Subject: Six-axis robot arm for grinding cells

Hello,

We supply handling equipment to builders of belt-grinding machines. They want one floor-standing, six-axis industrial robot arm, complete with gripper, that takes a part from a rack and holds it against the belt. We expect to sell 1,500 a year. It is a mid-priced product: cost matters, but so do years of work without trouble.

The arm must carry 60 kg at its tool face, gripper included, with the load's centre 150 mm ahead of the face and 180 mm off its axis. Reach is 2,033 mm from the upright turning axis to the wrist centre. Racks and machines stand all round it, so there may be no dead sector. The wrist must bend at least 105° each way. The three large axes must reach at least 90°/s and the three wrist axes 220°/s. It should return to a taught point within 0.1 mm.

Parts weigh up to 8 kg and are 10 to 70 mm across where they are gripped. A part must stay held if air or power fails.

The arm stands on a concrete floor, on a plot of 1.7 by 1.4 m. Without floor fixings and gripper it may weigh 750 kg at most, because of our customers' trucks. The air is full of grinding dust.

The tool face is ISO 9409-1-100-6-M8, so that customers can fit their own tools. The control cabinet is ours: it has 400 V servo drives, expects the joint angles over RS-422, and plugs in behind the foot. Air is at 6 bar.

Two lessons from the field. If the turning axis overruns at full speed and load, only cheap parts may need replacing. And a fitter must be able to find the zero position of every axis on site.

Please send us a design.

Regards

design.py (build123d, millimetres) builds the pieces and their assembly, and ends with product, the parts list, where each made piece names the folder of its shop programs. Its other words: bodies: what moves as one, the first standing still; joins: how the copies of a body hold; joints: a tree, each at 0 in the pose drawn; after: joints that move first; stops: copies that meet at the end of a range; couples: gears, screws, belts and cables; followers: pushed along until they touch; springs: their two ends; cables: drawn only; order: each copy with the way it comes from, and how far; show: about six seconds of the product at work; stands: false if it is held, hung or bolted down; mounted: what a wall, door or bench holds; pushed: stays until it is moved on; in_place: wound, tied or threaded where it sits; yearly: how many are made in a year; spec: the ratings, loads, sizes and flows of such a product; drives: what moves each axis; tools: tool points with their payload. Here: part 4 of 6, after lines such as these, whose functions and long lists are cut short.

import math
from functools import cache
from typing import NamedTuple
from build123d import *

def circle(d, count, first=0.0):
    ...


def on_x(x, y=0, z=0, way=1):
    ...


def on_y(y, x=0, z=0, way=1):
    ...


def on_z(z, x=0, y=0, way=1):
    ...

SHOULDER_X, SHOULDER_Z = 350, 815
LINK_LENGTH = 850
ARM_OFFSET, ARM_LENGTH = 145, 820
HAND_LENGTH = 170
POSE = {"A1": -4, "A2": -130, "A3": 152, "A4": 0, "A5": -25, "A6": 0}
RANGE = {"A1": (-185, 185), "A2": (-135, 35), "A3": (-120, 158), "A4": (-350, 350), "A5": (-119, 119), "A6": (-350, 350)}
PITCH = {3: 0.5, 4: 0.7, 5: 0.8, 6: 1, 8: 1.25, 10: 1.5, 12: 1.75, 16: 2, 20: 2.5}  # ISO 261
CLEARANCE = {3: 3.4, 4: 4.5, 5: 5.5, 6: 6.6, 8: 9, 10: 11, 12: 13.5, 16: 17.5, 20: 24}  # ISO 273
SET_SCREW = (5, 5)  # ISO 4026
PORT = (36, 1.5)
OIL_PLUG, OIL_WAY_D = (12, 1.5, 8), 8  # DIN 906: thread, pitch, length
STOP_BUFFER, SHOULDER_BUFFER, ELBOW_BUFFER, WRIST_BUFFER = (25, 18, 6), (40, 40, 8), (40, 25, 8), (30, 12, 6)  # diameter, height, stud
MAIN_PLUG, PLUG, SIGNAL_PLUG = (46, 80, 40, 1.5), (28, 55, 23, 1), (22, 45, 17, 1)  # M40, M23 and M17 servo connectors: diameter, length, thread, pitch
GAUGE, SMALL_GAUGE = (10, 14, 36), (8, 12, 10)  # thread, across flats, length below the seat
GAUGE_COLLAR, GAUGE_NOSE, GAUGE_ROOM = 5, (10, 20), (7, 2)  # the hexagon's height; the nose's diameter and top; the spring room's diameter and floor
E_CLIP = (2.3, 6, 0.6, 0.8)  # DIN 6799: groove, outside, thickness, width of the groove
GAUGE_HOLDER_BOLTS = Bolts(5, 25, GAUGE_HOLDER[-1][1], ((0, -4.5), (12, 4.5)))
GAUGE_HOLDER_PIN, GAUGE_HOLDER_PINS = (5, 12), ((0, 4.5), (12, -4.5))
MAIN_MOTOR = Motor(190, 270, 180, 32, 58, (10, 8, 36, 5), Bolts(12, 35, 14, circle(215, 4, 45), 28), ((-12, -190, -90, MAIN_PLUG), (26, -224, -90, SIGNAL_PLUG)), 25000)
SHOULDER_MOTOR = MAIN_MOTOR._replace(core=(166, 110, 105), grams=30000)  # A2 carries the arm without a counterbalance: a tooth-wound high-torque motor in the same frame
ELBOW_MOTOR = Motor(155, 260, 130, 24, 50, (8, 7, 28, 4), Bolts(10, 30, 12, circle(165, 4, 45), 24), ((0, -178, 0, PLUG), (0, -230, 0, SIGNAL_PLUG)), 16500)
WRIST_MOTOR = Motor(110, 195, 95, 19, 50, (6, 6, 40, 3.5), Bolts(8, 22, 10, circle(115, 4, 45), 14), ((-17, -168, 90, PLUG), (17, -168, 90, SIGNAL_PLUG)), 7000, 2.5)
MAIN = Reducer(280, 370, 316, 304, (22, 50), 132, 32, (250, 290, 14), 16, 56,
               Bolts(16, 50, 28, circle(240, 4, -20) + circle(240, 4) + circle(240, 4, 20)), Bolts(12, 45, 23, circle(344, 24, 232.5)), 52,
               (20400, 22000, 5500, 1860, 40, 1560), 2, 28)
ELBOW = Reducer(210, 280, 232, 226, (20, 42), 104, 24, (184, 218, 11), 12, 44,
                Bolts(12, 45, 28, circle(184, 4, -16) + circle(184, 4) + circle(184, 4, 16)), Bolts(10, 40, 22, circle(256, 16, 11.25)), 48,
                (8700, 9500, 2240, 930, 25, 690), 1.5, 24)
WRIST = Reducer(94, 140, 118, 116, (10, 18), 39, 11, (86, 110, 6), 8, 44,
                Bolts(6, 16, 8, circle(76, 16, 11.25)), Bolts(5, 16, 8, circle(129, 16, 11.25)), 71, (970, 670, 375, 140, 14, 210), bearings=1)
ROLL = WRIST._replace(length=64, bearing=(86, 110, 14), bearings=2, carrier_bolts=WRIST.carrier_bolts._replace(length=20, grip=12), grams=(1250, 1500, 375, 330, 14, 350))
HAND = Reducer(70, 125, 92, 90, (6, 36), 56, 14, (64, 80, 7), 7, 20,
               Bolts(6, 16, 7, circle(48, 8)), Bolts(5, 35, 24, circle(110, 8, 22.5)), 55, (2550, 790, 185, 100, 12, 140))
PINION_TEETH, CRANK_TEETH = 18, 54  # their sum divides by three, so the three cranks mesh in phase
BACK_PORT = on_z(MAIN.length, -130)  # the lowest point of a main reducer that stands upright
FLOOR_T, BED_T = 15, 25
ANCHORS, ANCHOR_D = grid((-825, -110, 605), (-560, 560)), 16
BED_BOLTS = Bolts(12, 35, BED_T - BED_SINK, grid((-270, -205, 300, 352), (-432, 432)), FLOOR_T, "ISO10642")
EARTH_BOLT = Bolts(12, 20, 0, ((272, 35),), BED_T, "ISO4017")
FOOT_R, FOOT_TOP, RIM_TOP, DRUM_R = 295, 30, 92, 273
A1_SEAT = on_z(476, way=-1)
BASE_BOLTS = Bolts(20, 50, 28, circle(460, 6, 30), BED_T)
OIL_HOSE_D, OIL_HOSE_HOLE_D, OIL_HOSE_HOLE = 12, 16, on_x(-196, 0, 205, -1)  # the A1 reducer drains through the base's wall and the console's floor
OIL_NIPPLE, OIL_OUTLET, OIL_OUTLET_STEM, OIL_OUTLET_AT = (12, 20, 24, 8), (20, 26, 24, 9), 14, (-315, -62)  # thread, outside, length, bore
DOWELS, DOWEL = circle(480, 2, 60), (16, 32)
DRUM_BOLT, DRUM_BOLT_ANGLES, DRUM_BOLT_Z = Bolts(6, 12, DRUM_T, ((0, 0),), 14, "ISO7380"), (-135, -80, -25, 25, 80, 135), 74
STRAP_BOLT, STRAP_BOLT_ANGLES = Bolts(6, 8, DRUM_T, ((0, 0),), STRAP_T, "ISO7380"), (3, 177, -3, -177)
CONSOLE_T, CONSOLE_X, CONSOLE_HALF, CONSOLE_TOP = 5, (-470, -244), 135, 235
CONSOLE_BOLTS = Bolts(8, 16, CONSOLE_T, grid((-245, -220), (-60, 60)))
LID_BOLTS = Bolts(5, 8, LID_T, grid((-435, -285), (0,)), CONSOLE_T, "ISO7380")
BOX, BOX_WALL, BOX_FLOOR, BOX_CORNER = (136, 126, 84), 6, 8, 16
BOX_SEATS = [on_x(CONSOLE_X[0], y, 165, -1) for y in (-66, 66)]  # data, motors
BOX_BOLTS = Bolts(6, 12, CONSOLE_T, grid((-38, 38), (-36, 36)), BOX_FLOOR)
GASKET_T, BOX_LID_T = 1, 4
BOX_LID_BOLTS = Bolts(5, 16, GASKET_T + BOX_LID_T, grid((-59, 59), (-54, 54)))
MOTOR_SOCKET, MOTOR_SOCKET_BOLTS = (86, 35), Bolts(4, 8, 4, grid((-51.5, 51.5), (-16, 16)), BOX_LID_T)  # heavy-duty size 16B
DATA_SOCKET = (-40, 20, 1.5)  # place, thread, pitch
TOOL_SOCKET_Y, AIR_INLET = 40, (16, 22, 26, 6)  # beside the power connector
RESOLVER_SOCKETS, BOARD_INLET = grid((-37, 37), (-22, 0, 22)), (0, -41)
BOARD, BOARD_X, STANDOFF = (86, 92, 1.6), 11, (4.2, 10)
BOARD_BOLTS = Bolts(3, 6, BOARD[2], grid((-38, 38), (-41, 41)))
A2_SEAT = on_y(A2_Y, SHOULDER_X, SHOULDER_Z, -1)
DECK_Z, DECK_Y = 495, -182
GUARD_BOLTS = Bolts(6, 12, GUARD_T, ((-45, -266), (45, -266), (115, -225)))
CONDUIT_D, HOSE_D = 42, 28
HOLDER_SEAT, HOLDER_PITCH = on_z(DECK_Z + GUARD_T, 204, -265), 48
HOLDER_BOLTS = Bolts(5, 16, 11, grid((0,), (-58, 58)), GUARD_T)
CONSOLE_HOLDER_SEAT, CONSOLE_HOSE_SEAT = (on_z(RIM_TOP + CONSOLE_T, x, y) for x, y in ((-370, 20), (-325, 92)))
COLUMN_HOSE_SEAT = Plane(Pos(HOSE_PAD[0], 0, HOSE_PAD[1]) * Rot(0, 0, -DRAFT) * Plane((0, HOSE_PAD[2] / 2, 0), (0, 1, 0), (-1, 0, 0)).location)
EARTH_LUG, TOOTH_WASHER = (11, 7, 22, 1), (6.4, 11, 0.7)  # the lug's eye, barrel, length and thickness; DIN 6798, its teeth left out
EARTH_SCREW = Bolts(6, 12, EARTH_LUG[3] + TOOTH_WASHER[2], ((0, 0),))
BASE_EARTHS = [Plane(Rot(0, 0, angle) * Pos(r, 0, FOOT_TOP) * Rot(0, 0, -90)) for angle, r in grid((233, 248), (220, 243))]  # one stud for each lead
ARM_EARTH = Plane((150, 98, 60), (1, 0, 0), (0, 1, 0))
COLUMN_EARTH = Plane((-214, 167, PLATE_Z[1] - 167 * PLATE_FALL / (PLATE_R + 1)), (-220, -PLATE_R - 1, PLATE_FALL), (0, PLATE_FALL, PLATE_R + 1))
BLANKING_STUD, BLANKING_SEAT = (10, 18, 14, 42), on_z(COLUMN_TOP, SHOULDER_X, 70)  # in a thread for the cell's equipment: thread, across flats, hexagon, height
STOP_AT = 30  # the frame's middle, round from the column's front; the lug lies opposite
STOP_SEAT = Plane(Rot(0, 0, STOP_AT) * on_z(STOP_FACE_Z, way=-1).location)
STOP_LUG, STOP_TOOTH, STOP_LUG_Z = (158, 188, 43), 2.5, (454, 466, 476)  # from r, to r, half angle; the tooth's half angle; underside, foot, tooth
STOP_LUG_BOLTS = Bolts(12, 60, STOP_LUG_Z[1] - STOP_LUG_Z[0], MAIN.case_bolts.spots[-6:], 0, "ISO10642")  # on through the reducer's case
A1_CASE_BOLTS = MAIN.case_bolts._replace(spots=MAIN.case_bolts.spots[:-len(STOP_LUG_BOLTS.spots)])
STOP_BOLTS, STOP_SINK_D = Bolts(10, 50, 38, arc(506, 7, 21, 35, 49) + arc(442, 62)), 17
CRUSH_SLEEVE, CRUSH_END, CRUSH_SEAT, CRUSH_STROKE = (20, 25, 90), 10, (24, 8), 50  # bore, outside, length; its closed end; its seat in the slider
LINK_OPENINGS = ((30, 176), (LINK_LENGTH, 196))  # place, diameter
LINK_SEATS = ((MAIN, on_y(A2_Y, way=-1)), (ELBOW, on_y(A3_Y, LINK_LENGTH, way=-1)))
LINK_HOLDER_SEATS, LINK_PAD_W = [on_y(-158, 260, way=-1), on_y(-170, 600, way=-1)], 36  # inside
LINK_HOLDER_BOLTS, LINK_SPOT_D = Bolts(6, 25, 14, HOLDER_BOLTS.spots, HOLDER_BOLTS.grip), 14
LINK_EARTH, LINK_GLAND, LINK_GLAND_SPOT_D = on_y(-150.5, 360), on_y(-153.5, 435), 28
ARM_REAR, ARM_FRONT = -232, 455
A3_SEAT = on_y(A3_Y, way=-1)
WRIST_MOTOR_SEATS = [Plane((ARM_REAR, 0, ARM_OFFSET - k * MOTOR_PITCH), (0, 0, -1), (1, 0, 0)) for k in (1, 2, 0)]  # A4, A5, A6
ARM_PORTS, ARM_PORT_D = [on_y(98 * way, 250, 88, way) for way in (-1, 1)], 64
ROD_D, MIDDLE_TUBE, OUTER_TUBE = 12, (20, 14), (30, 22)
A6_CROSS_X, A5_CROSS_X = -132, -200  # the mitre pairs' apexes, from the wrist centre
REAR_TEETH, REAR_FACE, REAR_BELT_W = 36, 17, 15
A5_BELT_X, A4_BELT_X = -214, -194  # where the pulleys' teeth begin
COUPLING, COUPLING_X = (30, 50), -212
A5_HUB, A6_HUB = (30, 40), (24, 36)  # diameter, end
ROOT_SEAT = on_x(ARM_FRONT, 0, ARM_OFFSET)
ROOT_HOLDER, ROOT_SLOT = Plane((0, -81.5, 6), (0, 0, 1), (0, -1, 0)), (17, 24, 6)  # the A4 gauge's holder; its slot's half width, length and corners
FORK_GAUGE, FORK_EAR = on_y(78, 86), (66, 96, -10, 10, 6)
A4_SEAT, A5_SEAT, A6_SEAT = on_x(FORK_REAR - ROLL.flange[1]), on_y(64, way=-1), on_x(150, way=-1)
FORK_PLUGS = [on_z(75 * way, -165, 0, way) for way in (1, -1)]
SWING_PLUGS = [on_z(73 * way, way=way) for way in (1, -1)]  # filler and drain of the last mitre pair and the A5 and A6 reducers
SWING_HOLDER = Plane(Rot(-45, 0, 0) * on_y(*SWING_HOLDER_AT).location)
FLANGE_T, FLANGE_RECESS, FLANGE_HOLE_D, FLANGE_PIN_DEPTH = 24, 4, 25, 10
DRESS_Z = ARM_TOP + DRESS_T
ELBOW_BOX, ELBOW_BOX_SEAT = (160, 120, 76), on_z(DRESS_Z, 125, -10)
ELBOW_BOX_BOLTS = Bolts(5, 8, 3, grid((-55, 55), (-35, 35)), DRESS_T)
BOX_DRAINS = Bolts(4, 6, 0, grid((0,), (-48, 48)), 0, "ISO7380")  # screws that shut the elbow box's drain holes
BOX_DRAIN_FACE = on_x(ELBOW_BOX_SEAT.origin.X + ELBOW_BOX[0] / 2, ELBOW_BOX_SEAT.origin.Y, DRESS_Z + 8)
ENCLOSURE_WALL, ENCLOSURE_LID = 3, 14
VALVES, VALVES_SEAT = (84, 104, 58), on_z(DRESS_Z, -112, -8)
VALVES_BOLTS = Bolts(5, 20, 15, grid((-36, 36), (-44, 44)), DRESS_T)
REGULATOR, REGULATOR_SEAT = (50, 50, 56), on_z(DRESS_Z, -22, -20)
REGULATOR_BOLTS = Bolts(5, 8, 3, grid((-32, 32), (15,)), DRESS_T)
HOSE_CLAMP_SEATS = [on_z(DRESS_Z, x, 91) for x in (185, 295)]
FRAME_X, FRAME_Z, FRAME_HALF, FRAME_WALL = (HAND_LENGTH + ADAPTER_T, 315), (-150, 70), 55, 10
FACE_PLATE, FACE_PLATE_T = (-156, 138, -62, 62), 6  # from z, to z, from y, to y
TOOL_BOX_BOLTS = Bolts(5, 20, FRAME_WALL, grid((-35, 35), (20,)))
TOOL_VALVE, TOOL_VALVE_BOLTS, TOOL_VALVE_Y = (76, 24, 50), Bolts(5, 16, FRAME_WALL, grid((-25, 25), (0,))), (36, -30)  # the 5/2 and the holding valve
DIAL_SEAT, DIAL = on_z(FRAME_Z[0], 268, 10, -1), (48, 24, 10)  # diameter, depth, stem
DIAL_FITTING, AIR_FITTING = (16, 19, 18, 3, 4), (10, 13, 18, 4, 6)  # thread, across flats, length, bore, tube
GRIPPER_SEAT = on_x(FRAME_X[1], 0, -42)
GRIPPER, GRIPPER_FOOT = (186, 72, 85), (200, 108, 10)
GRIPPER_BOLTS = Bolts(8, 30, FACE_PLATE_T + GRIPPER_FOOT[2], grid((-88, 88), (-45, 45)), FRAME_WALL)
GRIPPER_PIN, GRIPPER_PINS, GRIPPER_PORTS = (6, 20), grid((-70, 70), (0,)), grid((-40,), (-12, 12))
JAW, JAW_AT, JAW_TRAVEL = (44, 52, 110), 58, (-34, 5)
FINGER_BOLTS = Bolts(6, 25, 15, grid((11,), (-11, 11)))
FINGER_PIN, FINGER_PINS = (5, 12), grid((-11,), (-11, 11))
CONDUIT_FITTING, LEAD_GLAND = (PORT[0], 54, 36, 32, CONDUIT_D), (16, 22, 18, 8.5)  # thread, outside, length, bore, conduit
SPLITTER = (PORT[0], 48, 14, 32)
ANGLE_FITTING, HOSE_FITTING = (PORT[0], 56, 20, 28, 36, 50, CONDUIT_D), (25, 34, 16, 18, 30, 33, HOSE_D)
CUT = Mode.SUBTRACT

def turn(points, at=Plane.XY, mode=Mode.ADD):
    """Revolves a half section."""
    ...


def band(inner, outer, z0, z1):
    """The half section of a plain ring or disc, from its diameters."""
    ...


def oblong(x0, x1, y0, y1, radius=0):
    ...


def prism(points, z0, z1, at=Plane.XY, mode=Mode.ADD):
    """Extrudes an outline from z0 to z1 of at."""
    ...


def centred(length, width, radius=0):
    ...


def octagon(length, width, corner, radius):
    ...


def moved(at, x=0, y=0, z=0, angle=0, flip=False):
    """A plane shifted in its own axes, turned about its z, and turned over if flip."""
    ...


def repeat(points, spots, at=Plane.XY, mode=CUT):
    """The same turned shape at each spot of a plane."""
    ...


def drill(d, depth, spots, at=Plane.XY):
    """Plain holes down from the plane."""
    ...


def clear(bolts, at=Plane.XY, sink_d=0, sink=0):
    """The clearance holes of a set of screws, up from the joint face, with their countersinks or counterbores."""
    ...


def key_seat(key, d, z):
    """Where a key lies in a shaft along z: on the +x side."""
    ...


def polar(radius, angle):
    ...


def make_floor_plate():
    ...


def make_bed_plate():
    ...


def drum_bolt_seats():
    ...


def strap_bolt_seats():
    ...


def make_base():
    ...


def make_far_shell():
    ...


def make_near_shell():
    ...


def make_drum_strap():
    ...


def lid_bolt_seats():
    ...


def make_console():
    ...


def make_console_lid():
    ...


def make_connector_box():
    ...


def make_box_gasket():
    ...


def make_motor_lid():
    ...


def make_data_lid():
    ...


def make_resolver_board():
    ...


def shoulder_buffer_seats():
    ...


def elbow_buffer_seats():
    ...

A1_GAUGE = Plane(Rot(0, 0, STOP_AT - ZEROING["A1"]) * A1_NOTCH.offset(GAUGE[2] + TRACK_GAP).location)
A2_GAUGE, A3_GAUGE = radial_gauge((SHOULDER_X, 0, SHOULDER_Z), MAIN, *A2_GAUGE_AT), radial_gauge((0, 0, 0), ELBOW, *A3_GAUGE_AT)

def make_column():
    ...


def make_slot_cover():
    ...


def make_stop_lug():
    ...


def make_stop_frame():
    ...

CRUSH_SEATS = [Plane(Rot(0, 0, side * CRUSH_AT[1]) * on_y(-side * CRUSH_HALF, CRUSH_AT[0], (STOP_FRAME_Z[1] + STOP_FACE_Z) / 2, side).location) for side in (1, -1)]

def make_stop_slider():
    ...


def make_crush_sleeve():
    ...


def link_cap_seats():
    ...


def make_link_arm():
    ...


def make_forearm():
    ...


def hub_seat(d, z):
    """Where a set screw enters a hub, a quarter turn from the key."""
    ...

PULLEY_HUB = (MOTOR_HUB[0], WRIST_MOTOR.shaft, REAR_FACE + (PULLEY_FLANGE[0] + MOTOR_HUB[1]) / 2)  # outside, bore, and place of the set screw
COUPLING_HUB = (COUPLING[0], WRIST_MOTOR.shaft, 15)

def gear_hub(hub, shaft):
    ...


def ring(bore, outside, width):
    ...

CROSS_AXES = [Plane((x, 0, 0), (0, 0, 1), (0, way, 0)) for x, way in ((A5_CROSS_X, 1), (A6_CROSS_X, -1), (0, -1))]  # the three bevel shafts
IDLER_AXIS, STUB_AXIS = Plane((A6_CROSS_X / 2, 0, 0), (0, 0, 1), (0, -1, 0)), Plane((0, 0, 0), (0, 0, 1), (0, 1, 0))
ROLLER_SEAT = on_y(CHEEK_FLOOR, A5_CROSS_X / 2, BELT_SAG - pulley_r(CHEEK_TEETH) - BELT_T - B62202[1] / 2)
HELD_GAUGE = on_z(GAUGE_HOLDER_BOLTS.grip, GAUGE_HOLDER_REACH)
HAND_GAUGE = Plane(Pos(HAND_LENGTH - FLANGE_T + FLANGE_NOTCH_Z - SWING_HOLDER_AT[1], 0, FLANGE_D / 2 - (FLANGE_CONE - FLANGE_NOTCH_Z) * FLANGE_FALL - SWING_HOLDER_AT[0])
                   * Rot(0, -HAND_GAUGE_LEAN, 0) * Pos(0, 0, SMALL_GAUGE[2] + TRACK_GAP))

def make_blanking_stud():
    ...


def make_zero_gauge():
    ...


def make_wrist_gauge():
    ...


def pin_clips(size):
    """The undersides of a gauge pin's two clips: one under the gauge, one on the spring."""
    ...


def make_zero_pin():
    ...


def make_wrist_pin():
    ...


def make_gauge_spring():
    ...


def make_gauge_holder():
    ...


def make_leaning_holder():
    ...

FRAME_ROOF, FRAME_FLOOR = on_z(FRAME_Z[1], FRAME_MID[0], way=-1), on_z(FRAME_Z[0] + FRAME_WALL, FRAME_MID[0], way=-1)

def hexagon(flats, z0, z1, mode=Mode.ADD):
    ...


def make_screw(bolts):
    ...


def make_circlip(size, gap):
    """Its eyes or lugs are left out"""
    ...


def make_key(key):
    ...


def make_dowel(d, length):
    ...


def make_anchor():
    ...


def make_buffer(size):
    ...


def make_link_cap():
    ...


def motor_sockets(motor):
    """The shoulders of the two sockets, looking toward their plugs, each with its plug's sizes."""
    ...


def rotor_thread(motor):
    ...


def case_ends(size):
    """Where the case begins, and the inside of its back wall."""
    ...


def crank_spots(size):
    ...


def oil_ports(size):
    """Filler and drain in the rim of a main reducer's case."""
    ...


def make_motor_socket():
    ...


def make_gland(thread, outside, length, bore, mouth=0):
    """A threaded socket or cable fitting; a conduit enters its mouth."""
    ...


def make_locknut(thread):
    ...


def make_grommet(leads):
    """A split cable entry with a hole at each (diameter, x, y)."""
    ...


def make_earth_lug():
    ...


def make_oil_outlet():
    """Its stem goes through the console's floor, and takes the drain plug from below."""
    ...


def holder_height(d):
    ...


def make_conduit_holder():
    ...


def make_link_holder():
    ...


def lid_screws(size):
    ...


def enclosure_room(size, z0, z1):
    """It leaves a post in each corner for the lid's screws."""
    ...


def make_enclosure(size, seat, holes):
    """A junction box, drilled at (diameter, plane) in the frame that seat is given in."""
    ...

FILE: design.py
def make_elbow_box(holes):
    with BuildPart() as part:
        add(make_enclosure(ELBOW_BOX, ELBOW_BOX_SEAT, holes))
        drill(BOX_DRAINS.d, 4 * ENCLOSURE_WALL + 1, BOX_DRAINS.spots, Plane(ELBOW_BOX_SEAT.location.inverse() * BOX_DRAIN_FACE.location))
    return part.part


def make_enclosure_lid(size):
    with BuildPart() as part:
        prism(centred(*size[:2], 6), 0, ENCLOSURE_LID)
        fillet(part.edges().group_by(Axis.Z)[-1], 2)
        enclosure_room(size, 0, ENCLOSURE_LID - ENCLOSURE_WALL)
        clear(lid_screws(size), sink_d=8, sink=4)
    return part.part


def make_valve_terminal():
    length, width, high = VALVES
    with BuildPart() as part:
        prism(centred(length, width, 3), 0, VALVES_BOLTS.grip)
        for x in (-20, 0, 20):
            prism(oblong(x - 9, x + 9, -30, 30, 1), VALVES_BOLTS.grip, high - 14)
            for y in (-41, 41):
                prism(oblong(x - 8, x + 8, y - 11, y + 11, 2), VALVES_BOLTS.grip, high)  # the coils
            repeat(band(0, 12, high - 14, high - 2), [(x, -10), (x, 10)], mode=Mode.ADD)
        clear(VALVES_BOLTS)
    return part.part


def dial_section(start):
    r, depth = DIAL[0] / 2, DIAL[1]
    return [(0, start), (r, start, 4), (r, start + depth), (r - 3, start + depth), (r - 4, start + depth - 3), (0, start + depth - 3)]


def make_regulator():
    length, width, high = REGULATOR
    with BuildPart() as part:
        prism(centred(length + 28, width, 3), 0, REGULATOR_BOLTS.grip)
        prism(centred(length, width, 8), 0, high)
        turn([(0, high), (17, high), (15, high + 20, 3), (0, high + 20)])
        turn(dial_section(-2), on_y(-width / 2, 0, 42, -1))
        clear(REGULATOR_BOLTS)
    return part.part


def make_pressure_gauge():
    with BuildPart() as part:
        turn(band(0, DIAL[2], -8, 0))
        hexagon(14, 0, 8)
        turn(dial_section(-DIAL[1] / 2), on_y(0, 0, DIAL[0] / 2 + 4))
    return part.part


def make_dial_fitting():
    """Its thread goes through the frame's wall, and takes the pressure gauge from outside."""
    with BuildPart() as part:
        add(make_gland(*DIAL_FITTING))
        turn(band(0, DIAL_FITTING[0], -FRAME_WALL, -2))
        drill(DIAL[2], FRAME_WALL - 1, [(0, 0)], on_z(-FRAME_WALL, way=-1))
    return part.part


def make_tool_valve():
    length, width, high = TOOL_VALVE
    with BuildPart() as part:
        prism(centred(length, width, 2), -high / 2, 0)
        prism(centred(length / 2, width - 2, 2), -high, 0)
        drill(TOOL_VALVE_BOLTS.d, TOOL_VALVE_BOLTS.thread_depth, TOOL_VALVE_BOLTS.spots)
    return part.part


def make_gripper_body():
    (length, width, high), end = GRIPPER, JAW_AT + JAW_TRAVEL[1] + JAW[0] / 2
    with BuildPart() as part:
        prism(centred(*GRIPPER_FOOT[:2], 5), 0, GRIPPER_FOOT[2])
        prism(octagon(length, width, 5, 1), 0, high)
        for way in (1, -1):
            ends = sorted((way * end, way * (JAW_AT + JAW_TRAVEL[0] - JAW[0] / 2)))
            prism(oblong(*ends, -24, 24), high - 20, high - 8, mode=CUT)  # T-slot guides
            prism(oblong(*ends, -15, 15), high - 8, high, mode=CUT)
            for z in (25, 40):
                prism(oblong(-length, length, way * width / 2 - 3, way * width / 2 + 3), z, z + 4, mode=CUT)  # sensor grooves
        prism(centred(2 * end, 22), high - 34, high - 20, mode=CUT)
        clear(GRIPPER_BOLTS)
        drill(GRIPPER_PIN[0], GRIPPER_FOOT[2], GRIPPER_PINS, on_z(0, way=-1))
        drill(AIR_FITTING[0], GRIPPER_FOOT[2], GRIPPER_PORTS, on_z(0, way=-1))
    return part.part


def make_jaw():
    (length, width, top), high = JAW, GRIPPER[2]
    with BuildPart() as part:
        prism(centred(length, 47.9), high - 19.95, high - 8.05)
        prism(centred(length, 29.9), high - 10, high + 1)
        prism(centred(length, width, 3), high + 1, top)
        prism(oblong(-10, 10, 0.5, 10), high - 33, high - 19)
        prism(oblong(-75, 0, 0.5, 10), high - 33, high - 21)  # its rack
        drill(FINGER_BOLTS.d, FINGER_BOLTS.thread_depth, FINGER_BOLTS.spots, on_z(top))
        drill(FINGER_PIN[0], FINGER_PIN[1] / 2, FINGER_PINS, on_z(top))
    return part.part



WORLD = Location()
BASE = Pos(0, 0, FLOOR_T + BED_T)
COLUMN = BASE * Rot(0, 0, POSE["A1"])
LINK = COLUMN * Pos(SHOULDER_X, 0, SHOULDER_Z) * Rot(0, POSE["A2"], 0)
ARM = LINK * Pos(LINK_LENGTH, 0, 0) * Rot(0, POSE["A3"], 0)
FORK = ARM * Pos(ARM_LENGTH, 0, ARM_OFFSET) * Rot(POSE["A4"], 0, 0)
SWING = FORK * Rot(0, POSE["A5"], 0)
TOOL = SWING * Rot(POSE["A6"], 0, 0)
FRAMES = {"base": BASE, "column": COLUMN, "link": LINK, "forearm": ARM, "fork": FORK, "swing": SWING, "tool": TOOL}
FLIP = Rot(180, 0, 0)
BASE_STOP, COLUMN_STOP = (frame * Rot(0, 0, STOP_AT) for frame in (BASE, COLUMN))


def at(frame, plane, z=0):
    return frame * plane.location * Pos(0, 0, z)


def up(place, z):
    return place * Pos(0, 0, z)


def screws(bolts, *faces):
    """The screws of a set on each of its joint faces."""
    return [face * Pos(x, y, bolts.grip) * make_screw(bolts) for face in faces for x, y in bolts.spots]


def each(places, shape, *heights):
    return [up(place, z) * shape for place in places for z in heights or (0,)]


def keyed(place, key, d, z):
    return at(place, key_seat(key, d, z)) * make_key(key)


def clipped(place, size, gap, *clips):
    """Circlips, each on its side of the face that it bears on."""
    return [up(place, z - size[2] * (side < 0)) * make_circlip(size, gap) for z, side in clips]


def crank_places(size, carriers):
    return [carrier * Pos(x, y) for carrier in carriers for x, y in crank_spots(size)]


CARRIERS = {MAIN: [at(COLUMN, A1_SEAT), at(COLUMN, A2_SEAT)], ELBOW: [at(ARM, A3_SEAT)], ROLL: [at(FORK, A4_SEAT)], WRIST: [at(FORK, A5_SEAT)],
            HAND: [at(TOOL, A6_SEAT)]}
CASES = {MAIN: [at(BASE, A1_SEAT), at(LINK, LINK_SEATS[0][1])], ELBOW: [at(LINK, LINK_SEATS[1][1])], ROLL: [at(FORK, A4_SEAT)], WRIST: [at(SWING, A5_SEAT)],
         HAND: [at(SWING, A6_SEAT)]}
MAIN_FLANGES = [up(p, -MAIN.wall) for p in CARRIERS[MAIN]]  # of the A1 and A2 motors
MOTORS = {MAIN_MOTOR: MAIN_FLANGES[:1], SHOULDER_MOTOR: MAIN_FLANGES[1:], ELBOW_MOTOR: [up(p, -ELBOW.wall) for p in CARRIERS[ELBOW]],
          WRIST_MOTOR: [at(ARM, seat) for seat in WRIST_MOTOR_SEATS]}
PLUGS, PLUG_SIZES = zip(*((at(place, socket), size) for motor, places in MOTORS.items() for place in places for socket, size in motor_sockets(motor)))
BOXES = [at(BASE, seat) for seat in BOX_SEATS]
DATA_LID, MOTOR_LID = (up(box, BOX[2] + GASKET_T) for box in BOXES)
BOARD_PLACE = DATA_LID * Pos(BOARD_X, 0, BOX_LID_T - STANDOFF[1]) * FLIP
SHAFT_LINE = at(ARM, Plane((0, 0, ARM_OFFSET), (0, 1, 0), (1, 0, 0)))
CROSS = [at(FORK, axis) for axis in CROSS_AXES]
STUB, IDLER, ROOT = at(FORK, STUB_AXIS), at(FORK, IDLER_AXIS), at(ARM, ROOT_SEAT)
HAND_LINE = SWING * Rot(-POSE["A5"], 0, 0) * Plane((0, 0, 0), (0, 1, 0), (1, 0, 0)).location  # A5 has dragged the last mitre gear round
EARTH_STUDS = [at(COLUMN, COLUMN_EARTH), at(ARM, ARM_EARTH), at(LINK, LINK_EARTH), *(at(BASE, seat) for seat in BASE_EARTHS)]

HOLDERS = [at(COLUMN, HOLDER_SEAT), at(BASE, CONSOLE_HOLDER_SEAT)]
LINK_HOLDERS = [at(LINK, seat) for seat in LINK_HOLDER_SEATS]
HOSE_HOLDERS = [*(at(ARM, seat) for seat in HOSE_CLAMP_SEATS), at(COLUMN, COLUMN_HOSE_SEAT), at(BASE, CONSOLE_HOSE_SEAT)]
DATA_CONNECTORS, AIR_COUPLING = [DATA_LID * Pos(DATA_SOCKET[0], 0), MOTOR_LID * Pos(0, TOOL_SOCKET_Y)], MOTOR_LID * Pos(0, -TOOL_SOCKET_Y)
NIPPLE, OUTLET = at(CASES[MAIN][0], BACK_PORT), BASE * Pos(*OIL_OUTLET_AT, RIM_TOP + CONSOLE_T)
OIL_PLUGS = [*(at(FORK, seat) for seat in FORK_PLUGS), *(at(case, port) for size, cases in CASES.items() for case in cases for port in oil_ports(size)),
             *(at(SWING, seat) for seat in SWING_PLUGS), at(CASES[MAIN][1], BACK_PORT), up(OUTLET, -OIL_OUTLET_STEM) * FLIP]
ROLLER = at(FORK, ROLLER_SEAT)
MOTOR_PULLEYS = [up(motor, x + REAR_FACE - ARM_REAR) * FLIP for motor, x in zip(MOTORS[WRIST_MOTOR], (A4_BELT_X, A5_BELT_X))]
COUPLING_PLACE = up(MOTORS[WRIST_MOTOR][2], COUPLING_X - ARM_REAR)
MITRE_GEARS = [*(up(SHAFT_LINE, ARM_LENGTH + x) * FLIP for x in (A5_CROSS_X, A6_CROSS_X)), HAND_LINE]
SET_SCREWS = [at(place, hub_seat(shaft + 2 * SET_SCREW[1], z)) for place, (_, shaft, z) in zip(
    [*MOTOR_PULLEYS, *MITRE_GEARS, COUPLING_PLACE], 2 * [PULLEY_HUB] + [gear_hub(A5_HUB, MIDDLE_TUBE[0])] + 2 * [gear_hub(A6_HUB, ROD_D)] + [COUPLING_HUB])]
CHEEKS = [FORK, FORK * FLIP]
FLANGE, ADAPTER = at(TOOL, on_x(HAND_LENGTH - FLANGE_T)), at(TOOL, on_x(HAND_LENGTH))
GRIPPER_PLACE, DIAL_INSIDE = at(TOOL, GRIPPER_SEAT, FACE_PLATE_T), at(TOOL, DIAL_SEAT, -FRAME_WALL) * FLIP
JAWS = [GRIPPER_PLACE * Rot(0, 0, angle) * Pos(JAW_AT, 0) for angle in (0, 180)]
GAUGE_HOLDERS = [at(ROOT, ROOT_HOLDER), at(SWING, SWING_HOLDER)]
GAUGES = [at(COLUMN, A1_GAUGE), at(COLUMN, A2_GAUGE), at(ARM, A3_GAUGE), at(GAUGE_HOLDERS[0], HELD_GAUGE), at(FORK, FORK_GAUGE), at(GAUGE_HOLDERS[1], HAND_GAUGE)]
GAUGE_SIZES = 3 * [GAUGE] + 3 * [SMALL_GAUGE]
BOX_INLET = Plane((150, ELBOW_BOX_SEAT.origin.Y - ELBOW_BOX[1] / 2, DRESS_Z + 32), (1, 0, -6), (0, -1, 0))
BOX_GLANDS = [*(on_y(ELBOW_BOX_SEAT.origin.Y + ELBOW_BOX[1] / 2, x, DRESS_Z + 26) for x in (95,)),
              *(on_x(ELBOW_BOX_SEAT.origin.X - ELBOW_BOX[0] / 2, y, DRESS_Z + 30, -1) for y in (-20, 20))]
TOOL_INLET = on_x(FRAME_X[0], 18, 98, -1)
HOSE_ELBOW = at(TOOL, moved(TOOL_INLET, angle=-100))  # leads the hose along the box's back to the near side, clear of the fork at the end of A5's range
ELBOW_BOX_HOLES = [(PORT[0] + 0.4, BOX_INLET), *((LEAD_GLAND[0] + 0.4, seat) for seat in BOX_GLANDS)]
ELBOW_BOX_FIXINGS = [(CLEARANCE[ELBOW_BOX_BOLTS.d], moved(ELBOW_BOX_SEAT, x, y, flip=True)) for x, y in ELBOW_BOX_BOLTS.spots]
TOOL_BOX_HOLES = [(HOSE_FITTING[0] + 0.4, TOOL_INLET), *((CLEARANCE[TOOL_BOX_BOLTS.d], moved(FRAME_ROOF, x, y)) for x, y in TOOL_BOX_BOLTS.spots)]


# ---------------------------------------------------------------- aids for the product's lists

ORANGE, BLACK, PALE = "#e2702c paint", "#17181c paint", "#b9b6b0 paint"
AXES = {"A1": ("Main", 1, MAIN), "A2": ("Main", 2, MAIN), "A3": ("Elbow", 1, ELBOW), "A4": ("Root", 1, ROLL), "A5": ("Wrist", 1, WRIST), "A6": ("Hand", 1, HAND)}
AXIS_MOTORS = {"A1": ("Main", 1), "A2": ("Shoulder", 1), "A3": ("Elbow", 1)}
GAUGED = [("column", "Stop lug"), ("column", "Link arm"), ("forearm", "Link arm"), ("forearm", "Fork"), ("fork", "Swing housing"), ("swing", "Tool flange")]  # link, notch
PLUG_NAMES = {MAIN_PLUG: "Power plug", PLUG: "Motor plug", SIGNAL_PLUG: "Resolver plug"}
PLUG_COPIES = [f"{PLUG_NAMES[size]}-{PLUG_SIZES[:k + 1].count(size)}" for k, size in enumerate(PLUG_SIZES)]
X, Y, Z = Vector(1, 0, 0), Vector(0, 1, 0), Vector(0, 0, 1)


def one(*names, number=1):
    return [f"{name}-{number}" for name in names]


def many(name, count, lot=1):
    """The copies of the first, second, ... lot of so many."""
    return [f"{name}-{count * (lot - 1) + k + 1}" for k in range(count)]


def point(place, *xyz):
    return [round(v, 3) for v in (place * Pos(*xyz or (0, 0, 0))).position]


def way(place, direction=Z):
    return [round(v, 6) for v in (place * Pos(direction)).position - place.position]


def made(name, material, finish, **more):
    return {name: {"folder": name.lower().replace(" ", "_"), "material": material, "finish": finish, **more}}


def bought(name, what, finish=None, grams=None, threads=None, material=None):
    return {name: {key: value for key, value in dict(bought=what, finish=finish, grams=grams, threads=threads, material=material).items() if value}}


def thread(d, pitch, length, place=WORLD, male=True):
    return [{"male": male, "d": d, "pitch": pitch, "from": point(place), "to": point(place, 0, 0, -length)}]


def tapped(bolts, face=WORLD):
    return [t for x, y in bolts.spots for t in thread(bolts.d, PITCH[bolts.d], bolts.thread_depth, face * Pos(x, y), False)]


def box_threads(size):
    return tapped(lid_screws(size), up(WORLD, size[2] - ENCLOSURE_LID))


def motor_pieces(name, motor, what):
    screw = rotor_thread(motor)
    parts = (("housing", BLACK, 0.2, None), ("cap", BLACK, 0.09, [t for s, plug in motor_sockets(motor) for t in thread(*plug[2:], -10, s.location)]),
             ("stator", "copper", 0.38, None), ("rotor", "steel", 0.2, screw and tapped(screw, up(WORLD, motor.shaft_length))),
             ("brake", "blackened steel", 0.1, None), ("resolver", "brass", 0.012, None), ("bearing", "chrome", 0.008, None), ("key", "steel", 0.0008, None))
    return {k: v for part, finish, share, threads in parts for k, v in bought(f"{name} motor {part}", what, finish, round(share * motor.grams), threads).items()}


def reducer_pieces(name, size, what, paint=ORANGE):
    case, carrier, disc, bearing, seal, shaft = size.grams
    ports = [t for port in oil_ports(size) for t in thread(*OIL_PLUG[:2], OIL_PLUG[2] + 3, port.location, False)]
    ports += thread(*OIL_PLUG[:2], size.length - case_ends(size)[1], BACK_PORT.location, False) * (size is MAIN)
    parts = [("case", paint, case, ports), ("carrier", paint, carrier, tapped(size.carrier_bolts, FLIP)), ("front disc", "steel", disc), ("rear disc", "steel", disc),
             ("bearing", "chrome", bearing), ("seal", "black rubber", seal, None, "rubber FKM"), ("crank" if size.module else "input", "steel", shaft),
             *[("needle cage", "chrome", 16)] * (size is HAND)]
    return {k: v for part, *words in parts for k, v in bought(f"{name} reducer {part}", what, *words).items()}


def case_parts(axis):
    name, k, size = AXES[axis]
    return one(f"{name} reducer case", f"{name} reducer seal", number=k) + many(f"{name} reducer bearing", size.bearings, k)


def carrier_parts(axis):
    name, k, _ = AXES[axis]
    return one(*(f"{name} reducer {part}" for part in ("carrier", "front disc", "rear disc")), number=k)


def input_parts(axis):
    name, k, size = AXES[axis]
    return many(f"{name} reducer crank", 3, k) if size.module else one(f"{name} reducer input", number=k)


def reducer_parts(axis):
    return case_parts(axis) + carrier_parts(axis) + input_parts(axis) + one("Hand reducer needle cage") * (axis == "A6")


def case_screws(axis):
    name, k, size = AXES[axis]
    copies = many(f"{name} case screw", len(size.case_bolts.spots), {"A1": 2, "A2": 1}.get(axis, k))
    return copies[:len(A1_CASE_BOLTS.spots)] if axis == "A1" else copies


def carrier_screws(axis):
    name, k, size = AXES[axis]
    return many(f"{name} carrier screw", len(size.carrier_bolts.spots), k)


def stator_parts(name, k):
    return one(*(f"{name} motor {part}" for part in ("housing", "cap", "stator", "brake", "resolver")), number=k) + many(f"{name} motor bearing", 2, k)


def rotor_parts(name, k):
    return one(f"{name} motor rotor", f"{name} motor key", number=k)


def rings(name, k=1):
    return one(f"{name} bearing inner ring", f"{name} bearing outer ring", number=k)


def cross_shaft_parts(k):
    return one("Bevel shaft", "Inner spacer", "Shim", "Short key", "End washer", "End screw", number=k) + many("Cartridge bearing inner ring", 2, k)


def gauge_parts(k):
    """Gauge, spring, pin, lower and upper clip of the k-th axis."""
    kind = ("Zero", "Wrist")[k > 3]
    gauge_copy, pin = one(f"{kind} gauge", f"{kind} pin", number=(k - 1) % 3 + 1)
    return [gauge_copy, f"Gauge spring-{k}", pin, *many("Gauge clip", 2, k)]


def earth_parts(k):
    return one("Tooth washer", "Earth lug", "Earth screw", number=k)


def hinge(name, on, place, direction=Z, moves=None):
    joint = {"name": name, "type": "hinge", "on": on, "moves": moves or name, "at": point(place), "axis": way(place, direction)}
    return {**joint, "range": [end - POSE[name] for end in RANGE[name]]} if name in RANGE else joint


def geared(follows, drive, ratio, *between, **more):
    return {"follows": follows, "drive": drive, "ratio": ratio, "between": list(between), **more}


def belted(follows, drive, belt, *between):
    return {"follows": follows, "drive": drive, "between": list(between), "belt": belt}


def main_couples(axis, sign):
    """The cranks turn with the axis, and the pinion on the motor meshes with all three."""
    (name, k, size), cranks = AXES[axis], input_parts(axis)
    driven, pinion_copy = (carrier_parts if axis == "A1" else case_parts)(axis)[0], f"{name} pinion-{k}"
    return [geared(f"{axis} crank 1", axis, sign * size.ratio, cranks[0], carrier_parts(axis)[0] if axis == "A3" else driven, unit=True),
            geared(f"{axis} rotor", f"{axis} crank 1", -CRANK_TEETH / PINION_TEETH, pinion_copy, cranks[0]),
            *(geared(f"{axis} crank {n + 1}", f"{axis} rotor", -PINION_TEETH / CRANK_TEETH, cranks[n], pinion_copy) for n in (1, 2))]


def drive(axis, name, k, rated, peak, speed, **more):
    return {"joint": axis, "by": one(f"{name} motor stator", f"{name} motor rotor", number=k), "rated": rated, "peak": peak, "speed": speed, "brake": True, **more}


def put(copies, place=None, travel=0, direction=Z):
    """A step of the order: the copies come from the +z side of place, or from its -z side if travel is negative."""
    step = {"put": [copies] if isinstance(copies, str) else copies}
    return {**step, "from": way(place, direction * math.copysign(1, travel)), "travel": abs(travel)} if place else step


def led(copies, place, *moves):
    return {**put(copies), "path": [way(place, Vector(move)) for move in moves]}


def aside(name, steps_of_group, place, travel, direction=Z):
    return [{"group": name, "steps": steps_of_group}, put(f"@{name}", place, travel, direction)]


def fit_main_motor(axis):
    name, k, size = AXES[axis]
    place = CARRIERS[size][k - 1]
    bench = [put(stator_parts(*AXIS_MOTORS[axis]) + rotor_parts(*AXIS_MOTORS[axis])), put(f"{name} pinion-{k}", place, 70), put(f"{name} pinion screw-{k}", place, 110),
             put(f"{name} spigot O-ring-{k}", place, 160)]
    bolted = led(carrier_screws(axis), COLUMN, (0, 0, 345), (-400, 0, 0)) if axis == "A1" else put(carrier_screws(axis), place, -300)
    plates = [put(many("Pressure plate", 4), place, -300)] * (axis == "A3")
    return [*plates, bolted, *aside(f"{axis} motor", bench, place, -500), put(many(f"{name} motor screw", 4, k), place, -320)]


def fit_reducer(axis, travel):
    _, k, size = AXES[axis]
    first = 2 + 2 * list(AXES).index(axis)
    case, in_back = CASES[size][k - 1], {"A1": "Oil nipple-1", "A2": "Oil plug-11"}.get(axis)
    unit = aside(f"{axis} reducer", [put(reducer_parts(axis)), put(in_back, case, 20)], case, -travel) if in_back else [put(reducer_parts(axis), case, -travel)]
    return [*unit, put(case_screws(axis), case, -80),
            *(put(f"Oil plug-{n + 1}", OIL_PLUGS[n], 20) for n in range(first, first + len(oil_ports(size))))]


def fit_cartridge(k, wheel):
    axis = CROSS[k - 1]
    bench = [put(f"Cartridge-{k}"), put(rings("Cartridge", 2 * k - 1), axis, -20), put(f"Bevel shaft-{k}", axis, -70), put(f"Inner spacer-{k}", axis, 60),
             put(f"Cartridge seal-{k}", axis, 40), put(rings("Cartridge", 2 * k), axis, 30), put(f"Shim-{k}", axis, 20), put(f"Short key-{k}", axis, 40, X),
             put(f"Cartridge shim-{k}", axis, -70), put(f"Cartridge O-ring-{k}", axis, -60)]
    return [*aside(f"cartridge {k}", bench, axis, 90), put(many("Cartridge screw", 4, k), axis, 30), *fit_wheel(k, wheel, axis)]


def fit_wheel(k, wheel, axis):
    return [put(copy, axis, 30) for copy in (wheel, f"End washer-{k}", f"End screw-{k}")]


def fit_each(name, frame, seats, travel, first=1):
    return [put(f"{name}-{first + k}", at(frame, seat), travel) for k, seat in enumerate(seats)]


def fit_set_screw(k):
    return put(f"Set screw-{k}", SET_SCREWS[k - 1], 20)


def fit_earth(k):
    return [put(copy, EARTH_STUDS[k - 1], 30) for copy in earth_parts(k)]


def fit_gauge(k):
    (gauge_copy, spring, pin, lower, upper), place = gauge_parts(k), GAUGES[k - 1]
    return aside(f"A{k} gauge", [put(pin), put(upper, place, -10, X), put(spring, place, -60), put(gauge_copy, place, -70), put(lower, place, -10, X)], place, 50)


def fit_gauge_holder(k, holder):
    return [put(copies, GAUGE_HOLDERS[k - 1], 30) for copies in (many("Gauge holder dowel", 2, k), holder, many("Gauge holder screw", 2, k))]


def fit_link_holder(k):
    """It goes in through the nearer cable opening, and is screwed on from the inner side."""
    to_opening = LINK_OPENINGS[k - 1][0] - LINK_HOLDER_SEATS[k - 1].origin.X
    return [led(f"Link holder-{k}", LINK_HOLDERS[k - 1], (0, 0, 30), (to_opening, 0, 0), (0, 0, 160)), put(many("Link holder screw", 2, k), LINK, 30, Y)]


def fit_wrist_motor(k):
    hub, screw = (f"Motor pulley-{k}", k) if k < 3 else ("Coupling-1", len(SET_SCREWS))
    bench = [put(stator_parts("Wrist", k) + rotor_parts("Wrist", k)), put(hub, SHAFT_LINE, 60), fit_set_screw(screw)]
    return [*aside(f"wrist motor {k}", bench, SHAFT_LINE, -80), put(many("Wrist motor screw", 4, k), SHAFT_LINE, -230)]


# ---------------------------------------------------------------- cable ways

POWER_D, WRIST_POWER_D, SIGNAL_D, AIR_D, EARTH_D = 11, 9, 6.5, 8, 5
DATA_ENTRIES = [(SIGNAL_D, *spot) for spot in circle(26, 6)]  # the leads in each box's grommet
POWER_ENTRIES = [*((d, *spot) for d, spot in zip(3 * [POWER_D] + 3 * [WRIST_POWER_D], circle(26, 6))), (SIGNAL_D, 0, 22), (AIR_D, 0, -22), (EARTH_D, 23, 0)]
INNER_LANE, OUTER_LANE, LOOP_AT = 221, 257, 45  # radii in the drum, and the angle at which the loops turn back
HOSE_Z = DRESS_Z + holder_height(HOSE_D)


def run(body, *stations):
    """Points of a cable on a link, each as x, y, z and heading in that link's frame."""
    return [[body, point(FRAMES[body], *s[:3]), way(FRAMES[body], Vector(s[3:]).normalized())] for s in stations]


def through(body, place, *heights, heading=1):
    """Points of a cable on the axis of a fitting or plug."""
    return [[body, point(place, 0, 0, z), way(place, Z * heading)] for z in heights]


def strand(points, u, v):
    """A lead that lies beside the middle of a conduit's way."""
    first = Vector(points[0][2])
    side = first.cross(Z).normalized()
    shift, out = side * u + side.cross(first) * v, []
    for body, xyz, heading in points:
        shift = (shift - Vector(heading) * shift.dot(Vector(heading))).normalized() * math.hypot(u, v)
        out.append([body, [round(c, 1) for c in Vector(xyz) + shift], heading])
    return out


def rolling_loop(r, entry, low, high, end):
    """A conduit's way in the drum: round the base, up in a half turn, and back under the column."""
    bend = (high - low) / 2
    stations = [("base", 145, entry, -8 * (entry > low)), ("base", 95, (entry + 2 * low) / 3, -8 * (entry > low)),
                *(("base" if a < 90 else "column", LOOP_AT - math.degrees(bend * math.sin(math.radians(a)) / r), low + bend * (1 - math.cos(math.radians(a))), a) for a in range(0, 181, 45)),
                *(("column", LOOP_AT + (end - LOOP_AT) * k / 3, high, 180) for k in (1, 2, 3))]
    return [[body, point(BASE * Rot(0, 0, angle), r, 0, z), way(BASE * Rot(0, 0, angle) * Rot(-climb, 0, 0), -Y)] for body, angle, z, climb in stations]


def cable(d, *ways, finish="black rubber"):
    return {"d": d, "finish": finish, "through": [p for points in ways for p in points]}


def held(body, seat, d, side=0):
    """Points of a conduit in its holder."""
    return through(body, at(FRAMES[body], seat) * on_x(0, side * HOLDER_PITCH / 2, holder_height(d)).location, -14, 14)


def through_grommet(box, entry):
    return through("base", BOXES[box] * Pos(*entry[1:]), BOX_FLOOR, -CONSOLE_T, heading=-1)


ANGLE_MOUTH, HOSE_MOUTH = at(at(ARM, BOX_INLET), on_x(0, 0, ANGLE_FITTING[3])), at(HOSE_ELBOW, on_x(0, 0, HOSE_FITTING[3]))
TO_LINK = [
    *held("base", CONSOLE_HOLDER_SEAT, CONDUIT_D, -1), *run("base", (-258, 28, 166, 10, 8, 3)), *rolling_loop(INNER_LANE, 171, 109, 359, 222),
    *run("column", (8, -223, 485, 10, 0, 10)), *held("column", HOLDER_SEAT, CONDUIT_D, 1),
    *run("column", (363, -335, 659, 1, -3, 10)), *run("link", (6, -295, -9, 10, 5, 0)), *held("link", LINK_HOLDER_SEATS[0], CONDUIT_D, 1)]
ARM_CONDUIT = [
    *TO_LINK, *held("link", LINK_HOLDER_SEATS[1], CONDUIT_D, 1), *run("link", (730, -224, 34, 10, -3, 0)),
    *run("forearm", (-2, -288, 27, 6, -10, 1), (307, -315, 83, 2, 10, -4)), *through("forearm", at(ARM, ARM_PORTS[0]), 60, 12, heading=-1)]
TOOL_CONDUIT = [
    *held("base", CONSOLE_HOLDER_SEAT, CONDUIT_D, 1), *rolling_loop(INNER_LANE, 128, 66, 402, 208),
    *run("column", (-59, -216, 487, 10, -4, 9), (47, -270, 534, 10, -4, -1)), *held("column", HOLDER_SEAT, CONDUIT_D, -1),
    *run("column", (421, -381, 680, 5, 2, 10)), *run("link", (35, -280, -52, 10, 5, 1)), *(p for seat in LINK_HOLDER_SEATS for p in held("link", seat, CONDUIT_D, -1)),
    *run("link", (722, -222, -40, 10, -4, -2)),
    *run("forearm", (41, -329, 87, 8, -10, 6), (155, -361, 118, 10, 2, -1), (228, -233, 71, -3, 10, -2)), *through("forearm", ANGLE_MOUTH, 45, 0, heading=-1)]
COLUMN_CONDUIT = [
    *held("base", CONSOLE_HOSE_SEAT, HOSE_D), *rolling_loop(OUTER_LANE, 150, 150, 370, 214),
    *run("column", (-105, -230, 480, 0, 0, 10), (-190, -198, 562, -8, 5, 0)), *held("column", COLUMN_HOSE_SEAT, HOSE_D)]
TOOL_HOSE = [
    *run("forearm", (165, 91, HOSE_Z, 1, 0, 0), (320, 91, HOSE_Z, 1, 0, 0), (615, 108, 208, 10, 5, -8)),
    *run("fork", (-14, 112, -171, 9, -4, -10)), *run("swing", (16, -33, -245, 3, -10, 2), (80, -125, -90, 6, -1, 10)),
    *run("tool", (150, -108, 40, 4, 5, 9)), *through("tool", HOSE_MOUTH, 45, 8, heading=-1)]
OIL_HOSE = [
    *through("base", NIPPLE, 10, 40), *through("base", at(BASE, OIL_HOSE_HOLE), -18, 4), *run("base", (-280, -38, 196, -10, -8, -4)),
    *through("base", OUTLET, 35, 10, heading=-1)]
REAR_LOOM = run("forearm", (170, 158, 118, -10, 0, 4), (-40, 118, 150, -10, -1, 0))
LEAD_SPOTS = [(-5.5, 0), (0, 7.5), (5.5, 0), (0, -7.5), (0, 0.5), *(polar(10.5, math.radians(a)) for a in (0, 48, 100, 152, 205, 258, 310))]  # in the order of the plugs


def motor_lead(k):
    """From the power connector or the resolver board, through a conduit, to the k-th plug."""
    axis, signal = divmod(k, 2)
    if signal:
        start = through("base", BOARD_PLACE * Pos(*RESOLVER_SOCKETS[axis]), BOARD[2] + 8) + through_grommet(0, DATA_ENTRIES[axis])
        start += run("base", (-430, 20, 200, 0, 1, 0), (-400, 98, 150, 3, 1, -3)) * (axis < 2)
    else:
        start = through("base", MOTOR_LID * Pos(12 * axis - 30, 0), BOX_LID_T - 18, heading=-1) + through_grommet(1, POWER_ENTRIES[axis])
    body, tip = "column" if axis < 2 else "forearm", ((COLUMN if axis < 2 else ARM).inverse() * up(PLUGS[k], PLUG_SIZES[k][1])).position
    if axis == 0:
        middle = strand(COLUMN_CONDUIT, *LEAD_SPOTS[k]) + run(body, (-258, 85 + 12 * signal, 650, 3, 0, 10))
        middle += run(body, (-185, 30, tip.Z + 10, 8, -7, 10), (tip.X - 50, tip.Y + 45, tip.Z + 65, 10, -9, 0))
    elif axis == 1:
        middle = strand(COLUMN_CONDUIT + run(body, (-180, 195, 600, 8, 5, 3), (60, 235, 700, 10, 2, 8), (175, 300, 850, 5, 4, 8)), *LEAD_SPOTS[k])
        middle += run(body, (tip.X - 55, tip.Y + 55, tip.Z - 8, 10, 0, 3))
    else:
        middle = strand(ARM_CONDUIT + through(body, at(ARM, ARM_PORTS[1]), SPLITTER[2]) + REAR_LOOM[:1 + (axis > 2)], *LEAD_SPOTS[k])
        middle += run(body, (-225, 104, tip.Z + 0.2 * (150 - tip.Z), -10, -1, (tip.Z - 150) / 22)) * (axis > 2)
    d, finish = (SIGNAL_D, "#2b2d2b rubber") if signal else (POWER_D if axis < 3 else WRIST_POWER_D, "black rubber")
    return cable(d, start, middle, through(body, PLUGS[k], PLUG_SIZES[k][1], heading=-1), finish=finish)


def data_lead():
    return cable(SIGNAL_D, through("base", DATA_LID * Pos(DATA_SOCKET[0], 0), BOX_LID_T - 8, heading=-1), through("base", BOARD_PLACE * Pos(*BOARD_INLET), BOARD[2] + 8, heading=-1))


def earth_leads():
    """From the power connector's earth contact to the base, and from the base to the column, the forearm and the link arm; each end has its own lug and stud."""
    column, forearm, link, *base = (place * on_x(EARTH_LUG[2], 0, EARTH_LUG[1] / 2 + TOOTH_WASHER[2]).location for place in EARTH_STUDS)

    def to_console(k):
        y, z = -94 - 12 * (k % 2), 112 + 10 * (k // 2)
        return (through("base", base[k], 0) + through("base", base[k] * Pos(45, 0, 34) * Rot(0, 55, 0), 0)
                + run("base", (-235, y, z, -10, 1, 0), (-350, y, z, -1, 0, 0)))

    def to_holder(k):
        return to_console(k) + run("base", (-414 - 8 * k, -40, 96 + 9 * k, 0, 1, 0))

    inlet = through("base", MOTOR_LID * Pos(36, 10), BOX_LID_T - 18, heading=-1) + through_grommet(1, POWER_ENTRIES[8])
    from_console = [[body, xyz, [-c for c in heading]] for body, xyz, heading in to_console(0)[::-1]]
    ways = (inlet + run("base", (-405, -40, 185, 0, -2, -1)) + from_console,
            to_holder(1) + run("base", (-400, 100, 120, 1, 0, 0)) + strand(COLUMN_CONDUIT, 6, -8) + run("column", (-272, 100, 548, 4, 10, -8))
            + through("column", column, 0, heading=-1),
            to_holder(2) + strand(ARM_CONDUIT + through("forearm", at(ARM, ARM_PORTS[1]), SPLITTER[2]), 12, 6) + through("forearm", forearm, 0, heading=-1),
            to_holder(3) + strand(TO_LINK, -12, 6) + through("link", at(LINK, LINK_GLAND), -14, LEAD_GLAND[2]) + run("link", (417, -117, 0, -1, 0, 0))
            + through("link", link, 0, heading=-1))
    return [cable(EARTH_D, points, finish="#8fa82c rubber") for points in ways]


def tool_lines():
    """Signals and air: base to elbow box, on to the valves there, and through the hose to the gripper."""
    floor, level, air = DRESS_Z + ENCLOSURE_WALL + 1, BOX_GLANDS[1].origin.Z, "#23262b rubber"
    side, regulator, valves = (at(ARM, seat) for seat in BOX_GLANDS)
    valve, holding = TOOL_VALVE_Y
    up_arm = TOOL_CONDUIT[:-1] + through("forearm", at(ARM, BOX_INLET), -8, heading=-1)
    hose = TOOL_HOSE + through("tool", at(TOOL, TOOL_INLET), -10, heading=-1)

    def from_lid(y):
        return through("base", MOTOR_LID * Pos(0, y), BOX_LID_T - 8, heading=-1) + through_grommet(1, POWER_ENTRIES[6 + (y < 0)])

    return [
        cable(SIGNAL_D, from_lid(TOOL_SOCKET_Y), strand(up_arm, 0, 5), run("forearm", (150, -10, floor, 0, 0, -1))),
        cable(SIGNAL_D, run("forearm", (85, 10, floor, 0, 0, 1)), through("forearm", valves, -10, 20), run("forearm", (-84, 33, level, -1, 0, 0))),
        cable(SIGNAL_D, run("forearm", (100, 10, floor, 0, 0, 1)), through("forearm", side, -10, 18), strand(hose, 0, 4.5), run("tool", (235, 38, 104, 0, 1, 0))),
        *(cable(SIGNAL_D, run("tool", (x, 38, 104, 0, -1, 0), (254, y / 9, 65, 0, 0, -1), (258, y, -90, 0, 0, -1))) for x, y in ((250, valve), (262, holding))),
        cable(AIR_D, from_lid(-TOOL_SOCKET_Y), strand(up_arm, 0, -5), through("forearm", regulator, -40, 42), finish=air),
        cable(AIR_D, run("forearm", (-47, -20, DRESS_Z + 9, -1, 0, 0), (-70, -20, DRESS_Z + 9, -1, 0, 0)), finish=air),
        cable(AIR_D, run("forearm", (-92, 2, DRESS_Z + VALVES[2] - 2, 0, 0, 1), (-45, 40, 335, 10, 7, -2)), strand(hose, 0, -4),
              run("tool", (245, 0, 65, 0, 0, -1), (222, valve, -115, 0, 0, -1)), finish=air),
        cable(4, run("tool", (280, valve + 6, -115, 0, 0, 1), (274, 26, -98, -4, -10, 0)), through("tool", DIAL_INSIDE, DIAL_FITTING[2], 10, heading=-1), finish=air),
        *(cable(6, run("tool", (x, valve - TOOL_VALVE[1] / 2, -126, 0, -1, 0), (x, holding + TOOL_VALVE[1] / 2, -126, 0, -1, 0)), finish=air) for x in (222, 240)),
        *(cable(6, run("tool", (222, holding - y / 2, -115, 0, 0, 1), (240, holding / 2 - y, -74, 10, 3, 1)), through("tool", GRIPPER_PLACE * Pos(x, y), -AIR_FITTING[2], -10), finish=air)
          for x, y in GRIPPER_PORTS)]


if __name__ == "__main__":
    assembly = Compound(children=[
        WORLD * make_floor_plate(),  # Floor plate
        *each([Pos(x, y, FLOOR_T) for x, y in ANCHORS], make_anchor()),  # Anchor
        up(WORLD, FLOOR_T) * make_bed_plate(),  # Bed plate
        *screws(BED_BOLTS, up(WORLD, FLOOR_T)),  # Bed screw
        *screws(EARTH_BOLT, BASE),  # Earth bolt
        *each([BASE * Pos(x, y) for x, y in DOWELS], make_dowel(*DOWEL), -DOWEL[1] / 2),  # Base dowel
        BASE * make_base(),  # Base
        *screws(BASE_BOLTS, BASE),  # Base screw
        BASE * make_far_shell(),  # Far shell
        BASE * make_near_shell(),  # Near shell
        *each([BASE, BASE * Rot(0, 0, 180)], make_drum_strap()),  # Drum strap
        *screws(STRAP_BOLT, *(at(BASE, seat) for seat in strap_bolt_seats())),  # Strap screw
        *screws(DRUM_BOLT, *(at(BASE, seat) for seat in drum_bolt_seats())),  # Drum screw
        BASE * make_console(),  # Console
        *screws(CONSOLE_BOLTS, up(BASE, RIM_TOP)),  # Console screw
        BASE * make_console_lid(),  # Console lid
        *screws(LID_BOLTS, *(at(BASE, seat) for seat in lid_bolt_seats())),  # Console lid screw
        *each(BOXES, make_connector_box()),  # Connector box
        *screws(BOX_BOLTS, *(box * FLIP for box in BOXES)),  # Box screw
        *each(BOXES, make_box_gasket(), BOX[2]),  # Box gasket
        MOTOR_LID * make_motor_lid(),  # Motor lid

        DATA_LID * make_data_lid(),  # Data lid
        *screws(BOX_LID_BOLTS, *(up(box, BOX[2]) for box in BOXES)),  # Box lid screw
        up(MOTOR_LID, BOX_LID_T) * make_motor_socket(),  # Power connector
        *screws(MOTOR_SOCKET_BOLTS, up(MOTOR_LID, BOX_LID_T)),  # Connector screw
        *each(DATA_CONNECTORS, make_gland(DATA_SOCKET[1], 27, 24, 0, 17), BOX_LID_T),  # Data connector
        up(AIR_COUPLING, BOX_LID_T) * make_gland(*AIR_INLET, AIR_D),  # Air inlet
        *each([*DATA_CONNECTORS, up(OUTLET, -CONSOLE_T)], make_locknut(DATA_SOCKET[1])),  # Connector locknut
        BOXES[0] * make_grommet(DATA_ENTRIES),  # Data grommet
        BOXES[1] * make_grommet(POWER_ENTRIES),  # Power grommet
        *each([BOARD_PLACE * Pos(x, y) for x, y in BOARD_BOLTS.spots], ring(BOARD_BOLTS.d, *STANDOFF), -STANDOFF[1]),  # Standoff
        BOARD_PLACE * make_resolver_board(),  # Resolver board
        *screws(BOARD_BOLTS, BOARD_PLACE),  # Board screw
        COLUMN * make_column(),  # Column
        BASE_STOP * make_stop_lug(),  # Stop lug
        *screws(STOP_LUG_BOLTS, up(BASE_STOP, STOP_LUG_Z[0])),  # Stop lug screw
        COLUMN_STOP * make_stop_frame(),  # Stop frame
        *screws(STOP_BOLTS, at(COLUMN, STOP_SEAT)),  # Stop frame screw
        COLUMN_STOP * make_stop_slider(),  # Stop slider
        *each([at(COLUMN_STOP, seat) for seat in CRUSH_SEATS], make_crush_sleeve()),  # Crush sleeve
        *each([at(COLUMN_STOP, seat) for seat in CRUSH_SEATS], make_buffer(STOP_BUFFER), CRUSH_SLEEVE[2]),  # Stop buffer
        NIPPLE * make_gland(*OIL_NIPPLE, OIL_HOSE_D),  # Oil nipple
        OUTLET * make_oil_outlet(),  # Oil outlet
        at(COLUMN, BLANKING_SEAT) * make_blanking_stud(),  # Blanking stud
        COLUMN * make_slot_cover(),  # Slot cover
        *screws(GUARD_BOLTS, up(COLUMN, DECK_Z)),  # Slot cover screw
        *each(HOLDERS, make_conduit_holder()),  # Conduit holder
        *screws(HOLDER_BOLTS, *HOLDERS),  # Holder screw
        *each(EARTH_STUDS, ring(*TOOTH_WASHER)),  # Tooth washer
        *each(EARTH_STUDS, make_earth_lug(), TOOTH_WASHER[2]),  # Earth lug
        *screws(EARTH_SCREW, *EARTH_STUDS),  # Earth screw
        *each([at(COLUMN, seat) for seat in shoulder_buffer_seats()], make_buffer(SHOULDER_BUFFER)),  # Shoulder buffer
        LINK * make_link_arm(),  # Link arm
        *each([at(LINK, seat) for seat in link_cap_seats()], make_link_cap()),  # Link cap
        *each(LINK_HOLDERS, make_link_holder()),  # Link holder
        *screws(LINK_HOLDER_BOLTS, *(holder * FLIP for holder in LINK_HOLDERS)),  # Link holder screw
        ARM * make_forearm(),  # Forearm
        *each([at(ARM, seat) for seat in elbow_buffer_seats()], make_buffer(ELBOW_BUFFER)),  # Elbow buffer
        *each(GAUGES[:3], make_zero_gauge()),  # Zero gauge
        *each(GAUGES[:3], make_zero_pin()),  # Zero pin
        *each(GAUGES[3:], make_wrist_gauge()),  # Wrist gauge
        *each(GAUGES[3:], make_wrist_pin()),  # Wrist pin
        *each(GAUGES, make_gauge_spring(), GAUGE_ROOM[1]),  # Gauge spring
        *[up(place, z) * make_circlip(E_CLIP, 1.9) for place, size in zip(GAUGES, GAUGE_SIZES) for z in pin_clips(size)],  # Gauge clip
        GAUGE_HOLDERS[0] * make_gauge_holder(),  # Gauge holder
        GAUGE_HOLDERS[1] * make_leaning_holder(),  # Leaning holder
        *each([holder * Pos(x, y) for holder in GAUGE_HOLDERS for x, y in GAUGE_HOLDER_PINS], make_dowel(*GAUGE_HOLDER_PIN), -GAUGE_HOLDER_PIN[1] / 2),  # Gauge holder dowel
        *screws(GAUGE_HOLDER_BOLTS, *GAUGE_HOLDERS),  # Gauge holder screw
